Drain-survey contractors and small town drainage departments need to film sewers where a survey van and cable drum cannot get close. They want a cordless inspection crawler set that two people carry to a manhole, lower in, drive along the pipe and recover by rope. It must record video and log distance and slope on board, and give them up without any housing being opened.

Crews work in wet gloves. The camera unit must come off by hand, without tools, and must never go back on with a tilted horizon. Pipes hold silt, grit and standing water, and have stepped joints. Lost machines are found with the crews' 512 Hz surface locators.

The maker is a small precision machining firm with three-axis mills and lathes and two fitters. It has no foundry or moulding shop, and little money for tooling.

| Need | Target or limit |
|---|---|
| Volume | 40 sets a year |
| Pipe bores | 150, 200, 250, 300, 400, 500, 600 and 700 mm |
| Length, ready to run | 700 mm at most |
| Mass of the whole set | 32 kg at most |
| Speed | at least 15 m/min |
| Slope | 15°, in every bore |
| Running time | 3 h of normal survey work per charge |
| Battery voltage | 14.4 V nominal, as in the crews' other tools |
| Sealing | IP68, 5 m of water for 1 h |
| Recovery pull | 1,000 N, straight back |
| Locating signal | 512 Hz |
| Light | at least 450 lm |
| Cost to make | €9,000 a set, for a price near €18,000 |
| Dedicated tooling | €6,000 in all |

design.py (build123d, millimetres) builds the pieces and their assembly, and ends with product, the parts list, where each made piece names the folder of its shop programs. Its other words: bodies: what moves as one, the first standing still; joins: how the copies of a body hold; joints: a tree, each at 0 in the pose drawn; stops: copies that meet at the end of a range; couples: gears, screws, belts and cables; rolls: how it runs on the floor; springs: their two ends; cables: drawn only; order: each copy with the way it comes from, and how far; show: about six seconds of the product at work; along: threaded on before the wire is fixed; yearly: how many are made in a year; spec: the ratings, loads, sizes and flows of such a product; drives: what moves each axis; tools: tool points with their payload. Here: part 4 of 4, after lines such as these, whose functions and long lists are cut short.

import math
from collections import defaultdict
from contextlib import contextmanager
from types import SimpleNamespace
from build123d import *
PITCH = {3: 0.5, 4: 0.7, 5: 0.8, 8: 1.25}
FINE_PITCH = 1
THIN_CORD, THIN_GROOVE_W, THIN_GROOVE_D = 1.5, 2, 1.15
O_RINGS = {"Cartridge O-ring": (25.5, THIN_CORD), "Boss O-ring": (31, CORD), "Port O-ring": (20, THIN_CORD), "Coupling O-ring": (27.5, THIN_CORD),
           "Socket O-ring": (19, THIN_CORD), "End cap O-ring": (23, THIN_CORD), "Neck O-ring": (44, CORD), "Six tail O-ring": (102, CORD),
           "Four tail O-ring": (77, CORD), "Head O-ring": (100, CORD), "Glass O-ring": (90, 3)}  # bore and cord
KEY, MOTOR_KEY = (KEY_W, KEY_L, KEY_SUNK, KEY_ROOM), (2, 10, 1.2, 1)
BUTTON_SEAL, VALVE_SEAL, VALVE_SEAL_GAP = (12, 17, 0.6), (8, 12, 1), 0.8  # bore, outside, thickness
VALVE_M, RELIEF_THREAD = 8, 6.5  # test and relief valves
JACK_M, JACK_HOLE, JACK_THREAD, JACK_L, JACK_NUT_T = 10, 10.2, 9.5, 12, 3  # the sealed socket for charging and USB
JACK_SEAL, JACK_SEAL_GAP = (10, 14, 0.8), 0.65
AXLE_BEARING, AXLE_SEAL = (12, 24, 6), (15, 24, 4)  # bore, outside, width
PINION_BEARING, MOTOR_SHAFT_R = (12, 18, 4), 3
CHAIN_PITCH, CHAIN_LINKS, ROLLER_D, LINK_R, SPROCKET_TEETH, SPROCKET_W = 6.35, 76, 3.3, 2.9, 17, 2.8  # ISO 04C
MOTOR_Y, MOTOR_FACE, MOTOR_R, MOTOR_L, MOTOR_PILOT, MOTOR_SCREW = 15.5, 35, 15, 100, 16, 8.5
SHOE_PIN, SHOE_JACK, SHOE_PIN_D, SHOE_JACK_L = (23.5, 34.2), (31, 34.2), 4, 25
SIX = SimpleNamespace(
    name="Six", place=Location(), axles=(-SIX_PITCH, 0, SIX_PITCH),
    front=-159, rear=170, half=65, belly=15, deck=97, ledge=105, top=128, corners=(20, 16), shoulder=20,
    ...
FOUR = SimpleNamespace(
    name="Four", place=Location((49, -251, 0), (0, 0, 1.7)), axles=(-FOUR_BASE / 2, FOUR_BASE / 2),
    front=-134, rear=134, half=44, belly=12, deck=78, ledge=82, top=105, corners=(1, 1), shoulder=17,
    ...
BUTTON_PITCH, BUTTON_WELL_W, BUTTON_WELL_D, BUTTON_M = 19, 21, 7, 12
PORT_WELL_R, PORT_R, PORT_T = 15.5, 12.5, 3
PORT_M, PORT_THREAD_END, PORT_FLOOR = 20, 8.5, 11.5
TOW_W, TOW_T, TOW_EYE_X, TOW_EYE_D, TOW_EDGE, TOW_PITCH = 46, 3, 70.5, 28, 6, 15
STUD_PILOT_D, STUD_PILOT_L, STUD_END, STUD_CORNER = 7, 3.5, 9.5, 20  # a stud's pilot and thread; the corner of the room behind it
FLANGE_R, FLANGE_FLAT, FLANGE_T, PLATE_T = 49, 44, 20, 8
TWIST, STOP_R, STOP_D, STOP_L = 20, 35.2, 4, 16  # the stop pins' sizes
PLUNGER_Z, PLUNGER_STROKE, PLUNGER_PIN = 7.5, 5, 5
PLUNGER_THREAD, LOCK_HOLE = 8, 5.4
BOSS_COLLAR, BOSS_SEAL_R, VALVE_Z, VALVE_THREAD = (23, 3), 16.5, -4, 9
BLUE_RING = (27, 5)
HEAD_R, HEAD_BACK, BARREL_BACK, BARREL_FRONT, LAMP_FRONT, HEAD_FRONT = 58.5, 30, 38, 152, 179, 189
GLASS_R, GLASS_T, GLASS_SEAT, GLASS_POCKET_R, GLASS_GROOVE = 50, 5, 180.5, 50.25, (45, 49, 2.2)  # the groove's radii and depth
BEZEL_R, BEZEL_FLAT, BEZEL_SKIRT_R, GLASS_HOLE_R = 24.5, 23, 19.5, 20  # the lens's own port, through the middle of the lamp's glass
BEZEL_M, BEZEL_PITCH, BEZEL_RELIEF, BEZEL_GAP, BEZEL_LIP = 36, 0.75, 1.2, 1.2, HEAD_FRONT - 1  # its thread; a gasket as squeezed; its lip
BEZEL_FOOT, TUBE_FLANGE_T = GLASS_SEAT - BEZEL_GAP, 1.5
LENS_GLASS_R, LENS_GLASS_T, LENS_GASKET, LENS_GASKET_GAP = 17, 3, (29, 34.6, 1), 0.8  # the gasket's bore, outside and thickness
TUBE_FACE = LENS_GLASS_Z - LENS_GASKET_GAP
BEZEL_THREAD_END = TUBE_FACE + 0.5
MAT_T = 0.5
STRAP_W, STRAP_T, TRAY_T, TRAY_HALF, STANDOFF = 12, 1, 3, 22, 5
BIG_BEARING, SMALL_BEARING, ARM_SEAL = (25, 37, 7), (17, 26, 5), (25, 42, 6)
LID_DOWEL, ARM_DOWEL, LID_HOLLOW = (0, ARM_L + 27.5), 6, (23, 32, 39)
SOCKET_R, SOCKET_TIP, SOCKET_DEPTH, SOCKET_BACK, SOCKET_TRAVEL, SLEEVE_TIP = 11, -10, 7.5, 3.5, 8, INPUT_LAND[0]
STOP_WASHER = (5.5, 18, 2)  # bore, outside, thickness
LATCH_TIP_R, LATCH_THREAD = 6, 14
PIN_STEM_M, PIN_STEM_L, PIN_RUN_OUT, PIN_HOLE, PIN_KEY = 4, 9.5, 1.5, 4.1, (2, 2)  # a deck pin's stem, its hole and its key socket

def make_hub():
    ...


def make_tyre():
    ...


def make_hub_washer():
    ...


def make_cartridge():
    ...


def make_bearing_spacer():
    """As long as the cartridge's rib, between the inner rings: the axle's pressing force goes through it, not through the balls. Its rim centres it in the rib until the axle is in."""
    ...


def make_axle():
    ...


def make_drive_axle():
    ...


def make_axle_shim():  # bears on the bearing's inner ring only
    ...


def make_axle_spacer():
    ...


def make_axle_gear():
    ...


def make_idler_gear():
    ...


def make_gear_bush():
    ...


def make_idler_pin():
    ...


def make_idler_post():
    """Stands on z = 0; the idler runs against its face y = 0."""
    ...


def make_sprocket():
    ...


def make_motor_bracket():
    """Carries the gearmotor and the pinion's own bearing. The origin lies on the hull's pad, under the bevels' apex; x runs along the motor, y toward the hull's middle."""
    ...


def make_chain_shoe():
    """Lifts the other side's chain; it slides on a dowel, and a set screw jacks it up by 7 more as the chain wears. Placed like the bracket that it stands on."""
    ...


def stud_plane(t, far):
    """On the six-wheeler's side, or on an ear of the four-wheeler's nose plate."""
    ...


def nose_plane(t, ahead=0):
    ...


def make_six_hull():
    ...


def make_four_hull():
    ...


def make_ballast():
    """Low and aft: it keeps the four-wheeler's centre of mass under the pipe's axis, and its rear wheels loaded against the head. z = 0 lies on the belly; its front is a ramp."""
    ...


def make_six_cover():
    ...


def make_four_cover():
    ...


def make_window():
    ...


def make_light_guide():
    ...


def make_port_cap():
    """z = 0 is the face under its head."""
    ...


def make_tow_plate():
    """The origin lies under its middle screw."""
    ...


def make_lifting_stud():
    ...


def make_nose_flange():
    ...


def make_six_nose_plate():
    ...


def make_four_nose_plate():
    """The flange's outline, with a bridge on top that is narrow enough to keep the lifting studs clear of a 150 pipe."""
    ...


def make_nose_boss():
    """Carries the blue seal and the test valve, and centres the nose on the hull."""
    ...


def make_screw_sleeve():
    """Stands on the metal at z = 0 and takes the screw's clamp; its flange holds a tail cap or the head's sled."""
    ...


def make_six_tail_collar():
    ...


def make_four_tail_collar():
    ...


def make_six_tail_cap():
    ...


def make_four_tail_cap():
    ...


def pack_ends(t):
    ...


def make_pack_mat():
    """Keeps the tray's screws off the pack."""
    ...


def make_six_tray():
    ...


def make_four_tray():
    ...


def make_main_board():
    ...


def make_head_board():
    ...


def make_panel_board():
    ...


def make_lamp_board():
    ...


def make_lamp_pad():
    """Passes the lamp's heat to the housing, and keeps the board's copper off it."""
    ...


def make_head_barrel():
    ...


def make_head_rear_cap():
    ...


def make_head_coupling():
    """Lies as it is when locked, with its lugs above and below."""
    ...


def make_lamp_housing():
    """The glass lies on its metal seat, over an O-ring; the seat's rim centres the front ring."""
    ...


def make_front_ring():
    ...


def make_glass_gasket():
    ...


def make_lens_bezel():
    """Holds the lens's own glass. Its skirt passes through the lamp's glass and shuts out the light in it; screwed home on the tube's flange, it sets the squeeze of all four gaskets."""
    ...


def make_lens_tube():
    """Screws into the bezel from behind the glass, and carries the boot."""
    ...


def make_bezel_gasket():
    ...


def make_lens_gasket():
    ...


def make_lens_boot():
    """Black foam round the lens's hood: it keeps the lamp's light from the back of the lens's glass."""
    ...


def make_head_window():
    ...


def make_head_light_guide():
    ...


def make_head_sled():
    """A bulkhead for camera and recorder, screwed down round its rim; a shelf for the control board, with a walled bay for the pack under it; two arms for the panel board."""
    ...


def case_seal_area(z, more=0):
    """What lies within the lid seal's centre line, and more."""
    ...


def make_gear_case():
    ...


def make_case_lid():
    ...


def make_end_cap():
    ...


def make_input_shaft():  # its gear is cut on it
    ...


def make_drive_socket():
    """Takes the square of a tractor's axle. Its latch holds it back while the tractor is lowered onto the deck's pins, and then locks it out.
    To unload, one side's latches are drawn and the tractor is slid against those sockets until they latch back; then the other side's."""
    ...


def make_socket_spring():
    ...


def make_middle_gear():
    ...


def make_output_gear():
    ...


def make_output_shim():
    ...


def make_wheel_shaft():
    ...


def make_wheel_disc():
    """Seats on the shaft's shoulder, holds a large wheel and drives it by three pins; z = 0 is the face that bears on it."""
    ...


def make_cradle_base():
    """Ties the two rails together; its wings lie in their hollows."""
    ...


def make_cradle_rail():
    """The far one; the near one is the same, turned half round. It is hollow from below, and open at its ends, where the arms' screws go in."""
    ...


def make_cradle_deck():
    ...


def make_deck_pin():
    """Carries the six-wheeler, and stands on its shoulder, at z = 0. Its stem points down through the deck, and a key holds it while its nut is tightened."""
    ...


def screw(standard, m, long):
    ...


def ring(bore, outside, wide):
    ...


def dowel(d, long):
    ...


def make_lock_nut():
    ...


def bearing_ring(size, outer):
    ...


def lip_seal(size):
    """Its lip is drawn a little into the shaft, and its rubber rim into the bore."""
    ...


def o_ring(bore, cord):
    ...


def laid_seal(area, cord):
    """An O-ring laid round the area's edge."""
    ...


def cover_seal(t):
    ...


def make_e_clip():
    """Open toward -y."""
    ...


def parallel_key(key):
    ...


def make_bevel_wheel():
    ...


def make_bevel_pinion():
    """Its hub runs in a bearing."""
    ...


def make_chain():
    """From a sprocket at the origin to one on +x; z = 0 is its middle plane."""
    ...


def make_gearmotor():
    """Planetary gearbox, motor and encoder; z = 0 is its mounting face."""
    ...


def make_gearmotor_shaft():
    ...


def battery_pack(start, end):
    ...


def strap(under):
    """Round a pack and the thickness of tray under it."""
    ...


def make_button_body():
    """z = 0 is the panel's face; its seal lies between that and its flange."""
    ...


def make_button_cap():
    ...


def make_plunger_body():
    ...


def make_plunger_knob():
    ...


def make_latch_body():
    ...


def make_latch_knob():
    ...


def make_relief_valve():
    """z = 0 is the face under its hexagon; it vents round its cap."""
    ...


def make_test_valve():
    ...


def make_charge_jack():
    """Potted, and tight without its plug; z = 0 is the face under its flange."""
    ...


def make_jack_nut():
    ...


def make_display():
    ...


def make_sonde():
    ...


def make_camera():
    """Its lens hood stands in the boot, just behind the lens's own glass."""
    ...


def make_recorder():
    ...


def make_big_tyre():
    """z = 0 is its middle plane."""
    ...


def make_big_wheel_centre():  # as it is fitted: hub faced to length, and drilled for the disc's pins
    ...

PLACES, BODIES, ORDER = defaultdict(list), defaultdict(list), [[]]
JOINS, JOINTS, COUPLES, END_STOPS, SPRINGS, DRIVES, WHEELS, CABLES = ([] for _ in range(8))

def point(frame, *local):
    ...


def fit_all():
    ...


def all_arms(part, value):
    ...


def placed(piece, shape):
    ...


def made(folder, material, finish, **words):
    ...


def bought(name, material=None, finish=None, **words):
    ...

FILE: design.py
def thread(male, d, pitch, start, end, x=0, y=0):
    return {"male": male, "d": d, "pitch": pitch, "from": [x, y, start], "to": [x, y, end]}


def port_thread(t):
    return thread(False, PORT_M, FINE_PITCH, t.top - PORT_T - THIN_GROOVE_D, t.top - PORT_THREAD_END, t.port_x)


def stud_threads(t):
    """In the six-wheeler's hull, and in the four-wheeler's nose plate."""
    frame = Location() if t is SIX else nose_plane(t, PLATE_T).location.inverse()
    mouths = [frame * stud_plane(t, far).location for far in (False, True)]
    return [{"male": False, "d": 5, "pitch": PITCH[5], "from": point(mouth, 0, 0, -STUD_PILOT_L), "to": point(mouth, 0, 0, -STUD_END)} for mouth in mouths]


fit_all()

if __name__ == "__main__":
    assembly = Compound(children=[
        *placed("Six hull", make_six_hull()),  # Six hull
        *placed("Four hull", make_four_hull()),  # Four hull
        *placed("Six cover", make_six_cover()),  # Six cover
        *placed("Four cover", make_four_cover()),  # Four cover
        *placed("Window", make_window()),  # Window
        *placed("Light guide", make_light_guide()),  # Light guide
        *placed("Port cap", make_port_cap()),  # Port cap
        *placed("Tow plate", make_tow_plate()),  # Tow plate
        *placed("Lifting stud", make_lifting_stud()),  # Lifting stud
        *placed("Six nose plate", make_six_nose_plate()),  # Six nose plate
        *placed("Four nose plate", make_four_nose_plate()),  # Four nose plate
        *placed("Nose boss", make_nose_boss()),  # Nose boss
        *placed("Nose flange", make_nose_flange()),  # Nose flange
        *placed("Six tail collar", make_six_tail_collar()),  # Six tail collar
        *placed("Four tail collar", make_four_tail_collar()),  # Four tail collar
        *placed("Six tail cap", make_six_tail_cap()),  # Six tail cap
        *placed("Four tail cap", make_four_tail_cap()),  # Four tail cap
        *placed("Hub", make_hub()),  # Hub
        *placed("Tyre", make_tyre()),  # Tyre
        *placed("Hub washer", make_hub_washer()),  # Hub washer
        *placed("Cartridge", make_cartridge()),  # Cartridge
        *placed("Axle", make_axle()),  # Axle
        *placed("Drive axle", make_drive_axle()),  # Drive axle
        *placed("Axle spacer", make_axle_spacer()),  # Axle spacer
        *placed("Axle gear", make_axle_gear()),  # Axle gear
        *placed("Idler gear", make_idler_gear()),  # Idler gear
        *placed("Gear bush", make_gear_bush()),  # Gear bush
        *placed("Idler pin", make_idler_pin()),  # Idler pin
        *placed("Idler post", make_idler_post()),  # Idler post
        *placed("Sprocket", make_sprocket()),  # Sprocket
        *placed("Motor bracket", make_motor_bracket()),  # Motor bracket
        *placed("Chain shoe", make_chain_shoe()),  # Chain shoe
        *placed("Six tray", make_six_tray()),  # Six tray
        *placed("Four tray", make_four_tray()),  # Four tray
        *placed("Pack mat", make_pack_mat()),  # Pack mat
        *placed("Main board", make_main_board()),  # Main board
        *placed("Panel board", make_panel_board()),  # Panel board
        *placed("Head board", make_head_board()),  # Head board
        *placed("Lamp board", make_lamp_board()),  # Lamp board
        *placed("Head barrel", make_head_barrel()),  # Head barrel
        *placed("Head rear cap", make_head_rear_cap()),  # Head rear cap
        *placed("Head coupling", make_head_coupling()),  # Head coupling
        *placed("Lamp housing", make_lamp_housing()),  # Lamp housing
        *placed("Front ring", make_front_ring()),  # Front ring

        *placed("Glass gasket", make_glass_gasket()),  # Glass gasket
        *placed("Head window", make_head_window()),  # Head window
        *placed("Green head light guide", make_head_light_guide()),  # Green head light guide
        *placed("White head light guide", make_head_light_guide()),  # White head light guide
        *placed("Head sled", make_head_sled()),  # Head sled
        *placed("Cradle base", make_cradle_base()),  # Cradle base
        *placed("Cradle rail", make_cradle_rail()),  # Cradle rail
        *placed("Cradle deck", make_cradle_deck()),  # Cradle deck
        *placed("Gear case", make_gear_case()),  # Gear case
        *placed("Case lid", make_case_lid()),  # Case lid
        *placed("End cap", make_end_cap()),  # End cap
        *placed("Input shaft", make_input_shaft()),  # Input shaft
        *placed("Drive socket", make_drive_socket()),  # Drive socket
        *placed("Socket spring", make_socket_spring()),  # Socket spring
        *placed("Middle gear", make_middle_gear()),  # Middle gear
        *placed("Output gear", make_output_gear()),  # Output gear
        *placed("Wheel shaft", make_wheel_shaft()),  # Wheel shaft
        *placed("Wheel disc", make_wheel_disc()),  # Wheel disc
        *placed("Axle shim", make_axle_shim()),  # Axle shim
        *placed("Output shim", make_output_shim()),  # Output shim
        *placed("Lamp pad", make_lamp_pad()),  # Lamp pad
        *placed("Bearing spacer", make_bearing_spacer()),  # Bearing spacer
        *placed("Ballast", make_ballast()),  # Ballast
        *placed("Screw sleeve", make_screw_sleeve()),  # Screw sleeve
        *placed("Lens bezel", make_lens_bezel()),  # Lens bezel
        *placed("Lens tube", make_lens_tube()),  # Lens tube
        *placed("Bezel gasket", make_bezel_gasket()),  # Bezel gasket
        *placed("Lens gasket", make_lens_gasket()),  # Lens gasket
        *placed("Lens boot", make_lens_boot()),  # Lens boot
        *placed("Deck pin", make_deck_pin()),  # Deck pin
        *placed("Gearmotor", make_gearmotor()),  # Gearmotor
        *placed("Gearmotor shaft", make_gearmotor_shaft()),  # Gearmotor shaft
        *placed("Bevel wheel", make_bevel_wheel()),  # Bevel wheel
        *placed("Bevel pinion", make_bevel_pinion()),  # Bevel pinion
        *placed("Chain", make_chain()),  # Chain
        *placed("Key", parallel_key(KEY)),  # Key
        *placed("Motor key", parallel_key(MOTOR_KEY)),  # Motor key
        *placed("E-clip", make_e_clip()),  # E-clip
        *placed("Stop washer", ring(*STOP_WASHER)),  # Stop washer
        *placed("Axle seal", lip_seal(AXLE_SEAL)),  # Axle seal
        *placed("Arm seal", lip_seal(ARM_SEAL)),  # Arm seal
        *placed("Bearing 6901 outer", bearing_ring(AXLE_BEARING, True)),  # Bearing 6901 outer
        *placed("Bearing 6901 inner", bearing_ring(AXLE_BEARING, False)),  # Bearing 6901 inner
        *placed("Bearing 6805 outer", bearing_ring(BIG_BEARING, True)),  # Bearing 6805 outer
        *placed("Bearing 6805 inner", bearing_ring(BIG_BEARING, False)),  # Bearing 6805 inner
        *placed("Bearing 6803 outer", bearing_ring(SMALL_BEARING, True)),  # Bearing 6803 outer
        *placed("Bearing 6803 inner", bearing_ring(SMALL_BEARING, False)),  # Bearing 6803 inner
        *placed("Bearing 6701 outer", bearing_ring(PINION_BEARING, True)),  # Bearing 6701 outer
        *placed("Bearing 6701 inner", bearing_ring(PINION_BEARING, False)),  # Bearing 6701 inner
        *placed("Cartridge O-ring", o_ring(*O_RINGS["Cartridge O-ring"])),  # Cartridge O-ring
        *placed("Boss O-ring", o_ring(*O_RINGS["Boss O-ring"])),  # Boss O-ring
        *placed("Port O-ring", o_ring(*O_RINGS["Port O-ring"])),  # Port O-ring
        *placed("Coupling O-ring", o_ring(*O_RINGS["Coupling O-ring"])),  # Coupling O-ring
        *placed("Socket O-ring", o_ring(*O_RINGS["Socket O-ring"])),  # Socket O-ring
        *placed("End cap O-ring", o_ring(*O_RINGS["End cap O-ring"])),  # End cap O-ring
        *placed("Neck O-ring", o_ring(*O_RINGS["Neck O-ring"])),  # Neck O-ring
        *placed("Six tail O-ring", o_ring(*O_RINGS["Six tail O-ring"])),  # Six tail O-ring
        *placed("Four tail O-ring", o_ring(*O_RINGS["Four tail O-ring"])),  # Four tail O-ring
        *placed("Head O-ring", o_ring(*O_RINGS["Head O-ring"])),  # Head O-ring
        *placed("Glass O-ring", o_ring(*O_RINGS["Glass O-ring"])),  # Glass O-ring
        *placed("Blue seal", o_ring(*BLUE_RING)),  # Blue seal
        *placed("Six cover seal", cover_seal(SIX)),  # Six cover seal
        *placed("Four cover seal", cover_seal(FOUR)),  # Four cover seal
        *placed("Case seal", laid_seal(case_seal_area(0), THIN_CORD)),  # Case seal
        *placed("Battery pack", battery_pack(*pack_ends(FOUR))),  # Battery pack
        *placed("Large battery pack", battery_pack(*pack_ends(SIX))),  # Large battery pack
        *placed("Pack strap", strap(TRAY_T + MAT_T - STRAP_T)),  # Pack strap
        *placed("Head pack strap", strap(TRAY_T)),  # Head pack strap
        *placed("Button body", make_button_body()),  # Button body
        *placed("Power button body", make_button_body()),  # Power button body
        *placed("Button seal", ring(*BUTTON_SEAL)),  # Button seal
        *placed("Blue button", make_button_cap()),  # Blue button
        *placed("Black button", make_button_cap()),  # Black button
        *placed("Green button", make_button_cap()),  # Green button
        *placed("Yellow button", make_button_cap()),  # Yellow button
        *placed("Red button", make_button_cap()),  # Red button
        *placed("Lock plunger", make_plunger_body()),  # Lock plunger
        *placed("Lock knob", make_plunger_knob()),  # Lock knob
        *placed("Latch plunger", make_latch_body()),  # Latch plunger
        *placed("Latch knob", make_latch_knob()),  # Latch knob
        *placed("Relief valve", make_relief_valve()),  # Relief valve
        *placed("Test valve", make_test_valve()),  # Test valve
        *placed("Valve seal", ring(*VALVE_SEAL)),  # Valve seal
        *placed("Charge socket", make_charge_jack()),  # Charge socket
        *placed("Socket seal", ring(*JACK_SEAL)),  # Socket seal
        *placed("Socket nut", make_jack_nut()),  # Socket nut
        *placed("Display", make_display()),  # Display
        *placed("Sonde", make_sonde()),  # Sonde
        *placed("Camera", make_camera()),  # Camera
        *placed("Recorder", make_recorder()),  # Recorder
        *placed("Port glass", ring(2 * GLASS_HOLE_R, 2 * GLASS_R, GLASS_T)),  # Port glass
        *placed("Lens glass", ring(0, 2 * LENS_GLASS_R, LENS_GLASS_T)),  # Lens glass
        *placed("Large tyre", make_big_tyre()),  # Large tyre
        *placed("Large wheel centre", make_big_wheel_centre()),  # Large wheel centre
        *placed("Dowel 3x10", dowel(3, 10)),  # Dowel 3x10
        *placed("Dowel 4x16", dowel(STOP_D, STOP_L)),  # Dowel 4x16
        *placed("Dowel 4x30", dowel(SHOE_PIN_D, 30)),  # Dowel 4x30
        *placed("Dowel 6x16", dowel(ARM_DOWEL, 16)),  # Dowel 6x16
        *placed("Dowel 8x24", dowel(8, 24)),  # Dowel 8x24
        *placed("Cap screw M3x6", screw("ISO4762", 3, 6)),  # Cap screw M3x6
        *placed("Cap screw M3x10", screw("ISO4762", 3, 10)),  # Cap screw M3x10
        *placed("Cap screw M3x12", screw("ISO4762", 3, 12)),  # Cap screw M3x12
        *placed("Cap screw M3x14", screw("ISO4762", 3, 14)),  # Cap screw M3x14
        *placed("Cap screw M3x20", screw("ISO4762", 3, 20)),  # Cap screw M3x20
        *placed("Cap screw M3x25", screw("ISO4762", 3, 25)),  # Cap screw M3x25
        *placed("Cap screw M4x10", screw("ISO4762", 4, 10)),  # Cap screw M4x10
        *placed("Cap screw M4x12", screw("ISO4762", 4, 12)),  # Cap screw M4x12
        *placed("Cap screw M4x16", screw("ISO4762", 4, 16)),  # Cap screw M4x16
        *placed("Cap screw M5x20", screw("ISO4762", 5, 20)),  # Cap screw M5x20
        *placed("Countersunk screw M3x8", screw("ISO10642", 3, 8)),  # Countersunk screw M3x8
        *placed("Countersunk screw M4x8", screw("ISO10642", 4, 8)),  # Countersunk screw M4x8
        *placed("Countersunk screw M4x16", screw("ISO10642", 4, 16)),  # Countersunk screw M4x16
        *placed("Countersunk screw M5x12", screw("ISO10642", 5, 12)),  # Countersunk screw M5x12
        *placed("Countersunk screw M5x16", screw("ISO10642", 5, 16)),  # Countersunk screw M5x16
        *placed("Button screw M3x6", screw("ISO7380", 3, 6)),  # Button screw M3x6
        *placed("Button screw M3x20", screw("ISO7380", 3, 20)),  # Button screw M3x20
        *placed("Button screw M5x10", screw("ISO7380", 5, 10)),  # Button screw M5x10
        *placed("Black cap screw M3x8", screw("ISO4762", 3, 8)),  # Black cap screw M3x8
        *placed("Black cap screw M3x40", screw("ISO4762", 3, 40)),  # Black cap screw M3x40
        *placed("Set screw M4x25", screw("ISO4026", 4, SHOE_JACK_L)),  # Set screw M4x25
        *placed("Lock nut M4", make_lock_nut()),  # Lock nut M4
        *placed("Tapping screw", screw("TAPPING", 2.9, 9.5)),  # Tapping screw
    ])

AL, SS, SHAFT_STEEL, GEAR_STEEL = "aluminium 6061-T6", "stainless steel 303", "stainless steel 316", "alloy steel 42CrMo4"
BRIGHT, BLACK = "aluminium", "#141416 aluminium"
GEARMOTOR = "DC gear motor 30 mm, 14.4 V 24 W, planetary 43:1, keyed shaft, with encoder"
BUTTON = "sealed push button M12x1, momentary, IP68, 24 V 2 A"
POWER_BUTTON = "sealed push button M12x1, latching, IP68, 24 V 2 A"
PLUNGER = "indexing plunger M8, pin 5, with return spring and knob"
LATCH = "sealed indexing plunger M8x1, pin 5, with return spring, rest position and knob"  # locks a socket out or in
PINION_RACE = "ball bearing 6701, 12x18x4"
LARGE_WHEEL = "solid rubber wheel 200/50-100 on polypropylene centre, plain bore 20"  # faced and drilled after it is bought

product = {
    "name": "Cordless sewer inspection crawler set",
    "yearly": 40,
    "pieces": {
        "Six hull": made("six_hull", AL, BRIGHT, threads=stud_threads(SIX)),
        "Four hull": made("four_hull", AL, BRIGHT),
        "Six cover": made("six_cover", AL, "#3f445c aluminium", threads=[port_thread(SIX)]),
        "Four cover": made("four_cover", AL, "#33323f aluminium", threads=[port_thread(FOUR)]),
        "Window": made("window", "acrylic", "clear"),
        "Light guide": made("light_guide", "acrylic", "#18b878 plastic"),
        "Port cap": made("port_cap", AL, BLACK, threads=[thread(True, PORT_M, FINE_PITCH, PORT_T - PORT_THREAD_END, -2)]),
        "Tow plate": made("tow_plate", "stainless steel 304", "stainless steel"),
        "Lifting stud": made("lifting_stud", SS, "stainless steel", threads=[thread(True, 5, PITCH[5], -STUD_END, -STUD_PILOT_L - 1.6)]),
        "Six nose plate": made("six_nose_plate", AL, BRIGHT),
        "Four nose plate": made("four_nose_plate", AL, BRIGHT, threads=stud_threads(FOUR)),
        "Nose boss": made("nose_boss", AL, BRIGHT),
        "Nose flange": made("nose_flange", AL, BRIGHT),
        "Six tail collar": made("six_tail_collar", AL, BRIGHT),
        "Four tail collar": made("four_tail_collar", AL, BRIGHT),
        "Six tail cap": made("six_tail_cap", "acetal (POM)", "black plastic"),
        "Four tail cap": made("four_tail_cap", "acetal (POM)", "black plastic"),
        "Hub": made("hub", AL, BRIGHT),
        "Tyre": made("tyre", "rubber NBR", "black rubber"),  # bonded to the primed hub in the mould
        "Hub washer": made("hub_washer", SS, "stainless steel"),
        "Cartridge": made("cartridge", AL, BRIGHT),
        "Axle": made("axle", SHAFT_STEEL, "stainless steel"),
        "Drive axle": made("drive_axle", SHAFT_STEEL, "stainless steel"),
        "Axle spacer": made("axle_spacer", SS, "stainless steel"),
        "Axle gear": made("axle_gear", GEAR_STEEL, "blackened steel"),
        "Idler gear": made("idler_gear", GEAR_STEEL, "blackened steel"),
        "Gear bush": made("gear_bush", "phosphor bronze", "bronze"),
        "Idler pin": made("idler_pin", SS, "stainless steel"),
        "Idler post": made("idler_post", AL, "aluminium"),
        "Sprocket": made("sprocket", GEAR_STEEL, "blackened steel"),
        "Motor bracket": made("motor_bracket", AL, "aluminium"),
        "Chain shoe": made("chain_shoe", "acetal (POM)", "black plastic"),
        "Six tray": made("six_tray", "PA12", "grey plastic"),
        "Four tray": made("four_tray", "PA12", "grey plastic"),
        "Pack mat": made("pack_mat", "PC", "black plastic"),
        "Main board": made("main_board", "FR4", "green plastic"),
        "Panel board": made("panel_board", "FR4", "green plastic"),
        "Head board": made("head_board", "FR4", "green plastic"),
        "Lamp board": made("lamp_board", "FR4", "white plastic"),
        "Head barrel": made("head_barrel", AL, BLACK),
        "Head rear cap": made("head_rear_cap", AL, BLACK),
        "Head coupling": made("head_coupling", AL, BLACK),
        "Lamp housing": made("lamp_housing", AL, BLACK),
        "Front ring": made("front_ring", AL, BLACK),
        "Glass gasket": made("glass_gasket", "rubber NBR", "black rubber"),
        "Head window": made("head_window", "acrylic", "clear"),
        "Green head light guide": made("head_light_guide", "acrylic", "#18b878 plastic"),
        "White head light guide": made("head_light_guide", "acrylic", "white plastic"),
        "Head sled": made("head_sled", "PA12", "grey plastic"),
        "Cradle base": made("cradle_base", AL, BRIGHT),
        "Cradle rail": made("cradle_rail", AL, BRIGHT),
        "Cradle deck": made("cradle_deck", AL, BRIGHT),
        "Gear case": made("gear_case", AL, BRIGHT),
        "Case lid": made("case_lid", AL, BRIGHT),
        "End cap": made("end_cap", AL, BLACK),
        "Input shaft": made("input_shaft", SHAFT_STEEL, "stainless steel"),
        "Drive socket": made("drive_socket", SS, "stainless steel"),
        "Socket spring": made("socket_spring", "stainless steel 304", "stainless steel"),
        "Middle gear": made("middle_gear", GEAR_STEEL, "blackened steel"),
        "Output gear": made("output_gear", GEAR_STEEL, "blackened steel"),
        "Wheel shaft": made("wheel_shaft", SHAFT_STEEL, "stainless steel"),
        "Wheel disc": made("wheel_disc", SS, "stainless steel"),
        "Axle shim": made("axle_shim", "stainless spring steel 301", "stainless steel"),
        "Output shim": made("output_shim", "stainless spring steel 301", "stainless steel"),
        "Lamp pad": made("lamp_pad", "silicone", "grey rubber"),  # a grade that is filled to conduct heat
        "Bearing spacer": made("bearing_spacer", AL, "aluminium"),
        "Ballast": made("ballast", "stainless steel 304", "stainless steel"),
        "Screw sleeve": made("screw_sleeve", SS, "stainless steel"),
        "Lens bezel": made("lens_bezel", AL, BLACK, threads=[thread(False, BEZEL_M, BEZEL_PITCH, BEZEL_FOOT, BEZEL_THREAD_END)]),
        "Lens tube": made("lens_tube", AL, BLACK, threads=[thread(True, BEZEL_M, BEZEL_PITCH, TUBE_FACE, BEZEL_FOOT + BEZEL_RELIEF)]),
        "Bezel gasket": made("bezel_gasket", "rubber NBR", "black rubber"),
        "Lens gasket": made("lens_gasket", "rubber NBR", "black rubber"),
        "Lens boot": made("lens_boot", "foam", "black rubber"),
        "Deck pin": made("deck_pin", SS, "stainless steel", threads=[thread(True, PIN_STEM_M, PITCH[PIN_STEM_M], PIN_STEM_L, PIN_RUN_OUT)]),
        "Gearmotor": bought(GEARMOTOR, "mild steel S235", "zinc steel", grams=280,
                            threads=[thread(False, 3, PITCH[3], 0, 6, x, y) for x in (-MOTOR_SCREW, MOTOR_SCREW) for y in (-MOTOR_SCREW, MOTOR_SCREW)]),
        "Gearmotor shaft": bought(GEARMOTOR, "steel C45", "steel"),
        "Bevel wheel": bought("case-hardened bevel gear module 1, 32 teeth, bore 12 with keyway", "case-hardening steel 16MnCr5", "blackened steel"),
        "Bevel pinion": bought("case-hardened bevel gear module 1, 16 teeth, bore 6 with keyway, hub 12 ground", "case-hardening steel 16MnCr5", "blackened steel"),
        "Chain": bought(f"roller chain ISO 04C, {CHAIN_LINKS} links", "steel C45", "blackened steel", grams=67, flexible=True),
        "Key": bought("parallel key DIN 6885 A 4x4x8", "steel C45", "steel"),
        "Motor key": bought("parallel key DIN 6885 A 2x2x10", "steel C45", "steel"),
        "E-clip": bought("DIN6799 9"),
        "Stop washer": bought("large washer DIN 440 R M5", "stainless steel 304", "stainless steel"),
        "Axle seal": bought("radial shaft seal 15x24x4", "rubber NBR", "black rubber"),
        "Arm seal": bought("radial shaft seal 25x42x6", "rubber NBR", "black rubber"),
        "Bearing 6901 outer": bought("BEARING 6901"),
        "Bearing 6901 inner": bought("BEARING 6901"),
        "Bearing 6805 outer": bought("BEARING 6805"),
        "Bearing 6805 inner": bought("BEARING 6805"),
        "Bearing 6803 outer": bought("BEARING 6803"),
        "Bearing 6803 inner": bought("BEARING 6803"),
        "Bearing 6701 outer": bought(PINION_RACE, "bearing steel 100Cr6", "steel"),
        "Bearing 6701 inner": bought(PINION_RACE, "bearing steel 100Cr6", "steel"),
        "Blue seal": bought("ORING 27x5", "silicone", "#1f3f9c rubber"),  # 50 Shore A, greased
        "Six cover seal": bought("O-ring 255x2, laid in the groove", "rubber NBR", "black rubber"),
        "Four cover seal": bought("O-ring 198x2, laid in the groove", "rubber NBR", "black rubber"),
        "Case seal": bought("O-ring 104x1.5, laid in the groove", "rubber NBR", "black rubber"),
        "Large battery pack": bought("lithium-ion battery pack 4S2P 18650, 14.4 V 6.8 Ah 98 Wh, with protection board, thermistor and keyed plug", "PVC", "blue plastic", grams=400),
        "Battery pack": bought("lithium-ion battery pack 4S1P 18650, 14.4 V 3.5 Ah 50 Wh, with protection board, thermistor and keyed plug", "PVC", "blue plastic", grams=200),
        "Pack strap": bought("hook-and-loop strap 12 x 200", "fabric", "black fabric", flexible=True),
        "Head pack strap": bought("hook-and-loop strap 12 x 200", "fabric", "black fabric", flexible=True),
        "Button body": bought(BUTTON, "PA6", "black plastic", grams=4, threads=[thread(True, BUTTON_M, FINE_PITCH, 0, -8)]),
        "Power button body": bought(POWER_BUTTON, "PA6", "black plastic", grams=4, threads=[thread(True, BUTTON_M, FINE_PITCH, 0, -8)]),
        "Button seal": bought("flat sealing washer 12x17x0.6", "rubber NBR", "black rubber"),
        "Blue button": bought(BUTTON, "PA6", "#1496e0 plastic", grams=1),
        "Black button": bought(POWER_BUTTON, "PA6", "#18181a plastic", grams=1),
        "Green button": bought(BUTTON, "PA6", "#10a868 plastic", grams=1),
        "Yellow button": bought(BUTTON, "PA6", "#e6cc14 plastic", grams=1),
        "Red button": bought(BUTTON, "PA6", "#d4283a plastic", grams=1),
        "Lock plunger": bought(PLUNGER, "stainless steel 303", "stainless steel", threads=[thread(True, 8, PITCH[8], 0, -PLUNGER_THREAD)]),
        "Lock knob": bought(PLUNGER, "PA6", "black plastic", grams=9),
        "Latch plunger": bought(LATCH, "stainless steel 303", "blackened steel", threads=[thread(True, 8, FINE_PITCH, 0, -LATCH_THREAD)]),
        "Latch knob": bought(LATCH, "PA6", "black plastic", grams=7),
        "Relief valve": bought("pressure relief valve M8x1, opens at 1 bar, tight from outside", "stainless steel 316", "stainless steel",
                               threads=[thread(True, VALVE_M, FINE_PITCH, 0, -RELIEF_THREAD)]),
        "Test valve": bought("Schrader tank valve M8x1", "brass C360", "nickel", threads=[thread(True, 8, FINE_PITCH, 0, -VALVE_THREAD)]),
        "Valve seal": bought("flat sealing washer 8x12x1", "rubber NBR", "black rubber"),
        "Charge socket": bought("panel socket M10x1, four poles, keyed, IP68 unmated, 30 V 3 A", "brass C360", "nickel", threads=[thread(True, JACK_M, FINE_PITCH, 0, -JACK_THREAD)]),
        "Socket seal": bought("flat sealing washer 10x14x0.8", "rubber NBR", "black rubber"),
        "Socket nut": bought("panel nut M10x1, 14 across flats", "brass C360", "nickel", threads=[thread(False, JACK_M, FINE_PITCH, 0, JACK_NUT_T)]),
        "Display": bought("OLED display module 0.69 inch, I2C, 3.3 V 0.05 W", "glass", "#6f7b90 plastic", grams=2),
        "Sonde": bought("512 Hz locating transmitter module 9-18 V 0.5 W", "PA6", "black plastic", grams=25),
        "Camera": bought("wide-angle board camera 4K, 5 V 1 W", "PC", "black plastic", grams=30),
        "Recorder": bought("video recorder circuit board module with microSD card, clock and USB download, 5 V 2 W", "PC", "green plastic", grams=12),
        "Port glass": bought("toughened sight glass 100 x 5, with a centre hole of 40", "glass", "clear"),
        "Lens glass": bought("toughened sight glass 34 x 3", "glass", "clear"),
        "Large tyre": bought(LARGE_WHEEL, "rubber", "black rubber", grams=850),
        "Large wheel centre": bought(LARGE_WHEEL, "PP", "black plastic", grams=150),
        "Dowel 3x10": bought("ISO2338 3x10", finish="stainless steel"),
        "Dowel 4x16": bought("ISO2338 4x16", finish="stainless steel"),
        "Dowel 4x30": bought("ISO2338 4x30", finish="stainless steel"),
        "Dowel 6x16": bought("ISO2338 6x16", finish="stainless steel"),
        "Dowel 8x24": bought("ISO2338 8x24", finish="stainless steel"),
        "Cap screw M3x6": bought("ISO4762 M3x6", "stainless steel 304", "stainless steel"),
        "Cap screw M3x10": bought("ISO4762 M3x10", "stainless steel 304", "stainless steel"),
        "Cap screw M3x12": bought("ISO4762 M3x12", "stainless steel 304", "stainless steel"),
        "Cap screw M3x14": bought("ISO4762 M3x14", "stainless steel 304", "stainless steel"),
        "Cap screw M3x20": bought("ISO4762 M3x20", "stainless steel 304", "stainless steel"),
        "Cap screw M3x25": bought("ISO4762 M3x25", "stainless steel 304", "stainless steel"),
        "Cap screw M4x10": bought("ISO4762 M4x10", "stainless steel 304", "stainless steel"),
        "Cap screw M4x12": bought("ISO4762 M4x12", "stainless steel 304", "stainless steel"),
        "Cap screw M4x16": bought("ISO4762 M4x16", "stainless steel 304", "stainless steel"),
        "Cap screw M5x20": bought("ISO4762 M5x20", "stainless steel 304", "stainless steel"),
        "Countersunk screw M3x8": bought("ISO10642 M3x8", "stainless steel 304", "stainless steel"),
        "Countersunk screw M4x8": bought("ISO10642 M4x8", "stainless steel 304", "stainless steel"),
        "Countersunk screw M4x16": bought("ISO10642 M4x16", "stainless steel 304", "stainless steel"),
        "Countersunk screw M5x12": bought("ISO10642 M5x12", "stainless steel 304", "stainless steel"),
        "Countersunk screw M5x16": bought("ISO10642 M5x16", "stainless steel 304", "stainless steel"),
        "Button screw M3x6": bought("ISO7380 M3x6", "stainless steel 304", "stainless steel"),
        "Button screw M3x20": bought("ISO7380 M3x20", "stainless steel 304", "stainless steel"),
        "Button screw M5x10": bought("ISO7380 M5x10", "stainless steel 304", "stainless steel"),
        "Black cap screw M3x8": bought("ISO4762 M3x8", "stainless steel 304", "blackened steel"),
        "Black cap screw M3x40": bought("ISO4762 M3x40", "stainless steel 304", "blackened steel"),
        "Set screw M4x25": bought("ISO4026 M4x25"),  # with a locking patch
        "Lock nut M4": bought("ISO10511 M4", "stainless steel 304", "stainless steel"),
        "Tapping screw": bought("TAPPING 2.9x9.5"),
        **{name: bought(f"ORING {bore}x{cord}", "rubber NBR", "black rubber") for name, (bore, cord) in O_RINGS.items()},
    },
    "bodies": dict(BODIES),
    "joins": JOINS,  # screws in metal, studs and plungers also take thread locker, which is not listed
    "joints": JOINTS,
    "stops": END_STOPS,
    "couples": COUPLES,
    "springs": SPRINGS,
    "drives": DRIVES,
    # The four-wheeler is for 150 pipe alone: there its wheels ride up the wall, and its low nose holds the head near the pipe's middle. It is lowered into the channel by its
    # studs and tow eye. Wider pipes and flat floors take the six-wheeler.
    "tools": [{"on": "Nose flange-2", "at": point(FOUR.place * nose_plane(FOUR, PLATE_T).location, 0, 0, (HEAD_BACK + HEAD_FRONT) / 2), "payload_kg": 2.3}],
    "rolls": {"along": [-1, 0, 0], "wheels": WHEELS},
    # Each tractor: 14.4 V from its one pack, through a 7 A fuse and the main board's transistor switch, which the latching black power button opens to cut the drives.
    #   Near and far gearmotor (2.2 A rated, limited to 3 A): a DRV8874 bridge each, which loses 1 to 1.5 W; one six-core lead each carries the winding and the encoder.
    #   Sonde: 14.4 V, 35 mA, two-core lead through the tail.
    #   Charge socket, by a four-core lead: 16.8 V, 1.5 A from the set's constant-current charger, and USB. The controller senses the charger by a divider, and passes its current only
    #   while the pack's thermistor reads 0 to 45 C and the pack is under 16.8 V. The controller logs distance and slope against its clock, and USB reads the log out.
    #   3.3 V, 0.3 A from a step-down converter: controller, log memory, encoders, tilt and pressure sensors; display and indicator by the two three-core panel leads; blue start
    #   button by a two-core lead. The clock has a regulator of its own on the pack.
    # Head: 14.4 V from its own pack, through a 2 A fuse. Lamp ring: 14.4 V, 0.42 A, about 550 lm, from a transistor, two single cores.
    #   Charge socket: two cores to the head board, switched as above, and a USB pair to the recorder. USB reads the video out and sets its clock, which matches it to the tractor's log.
    #   5 V, 0.8 A from a step-down converter: recorder by two two-core leads, and the camera by its flat cable. 3.3 V, 0.1 A: controller, pressure sensor, panel leads and three button leads.
    "cables": CABLES,
    "order": ORDER[0],
    "show": [{"light": True, "move": {"roll": 300}, "seconds": 3}, {"move": {"roll": 0}, "seconds": 2},
             {"move": {"six lock": PLUNGER_STROKE, **all_arms("latch", PLUNGER_STROKE)}, "seconds": 0.4},
             {"move": {"head": -TWIST, **all_arms("socket", SOCKET_TRAVEL)}, "seconds": 0.6}, {"move": {"head": 0, **all_arms("socket", 0)}, "seconds": 0.6},
             {"move": {"six lock": 0, **all_arms("latch", 0)}, "seconds": 0.4}],
    "spec": {"grams": 24000, "volts": 14.4, "ip": 68, "run_hours": 3,
             "loads": [{"on": "Tow plate-1", "newtons": 1000, "way": [1, 0, 0], "at": [SIX.tow[0] + TOW_EYE_X + TOW_EYE_D / 2, 0, SIX.tow[1] + TOW_T / 2]}]},
}
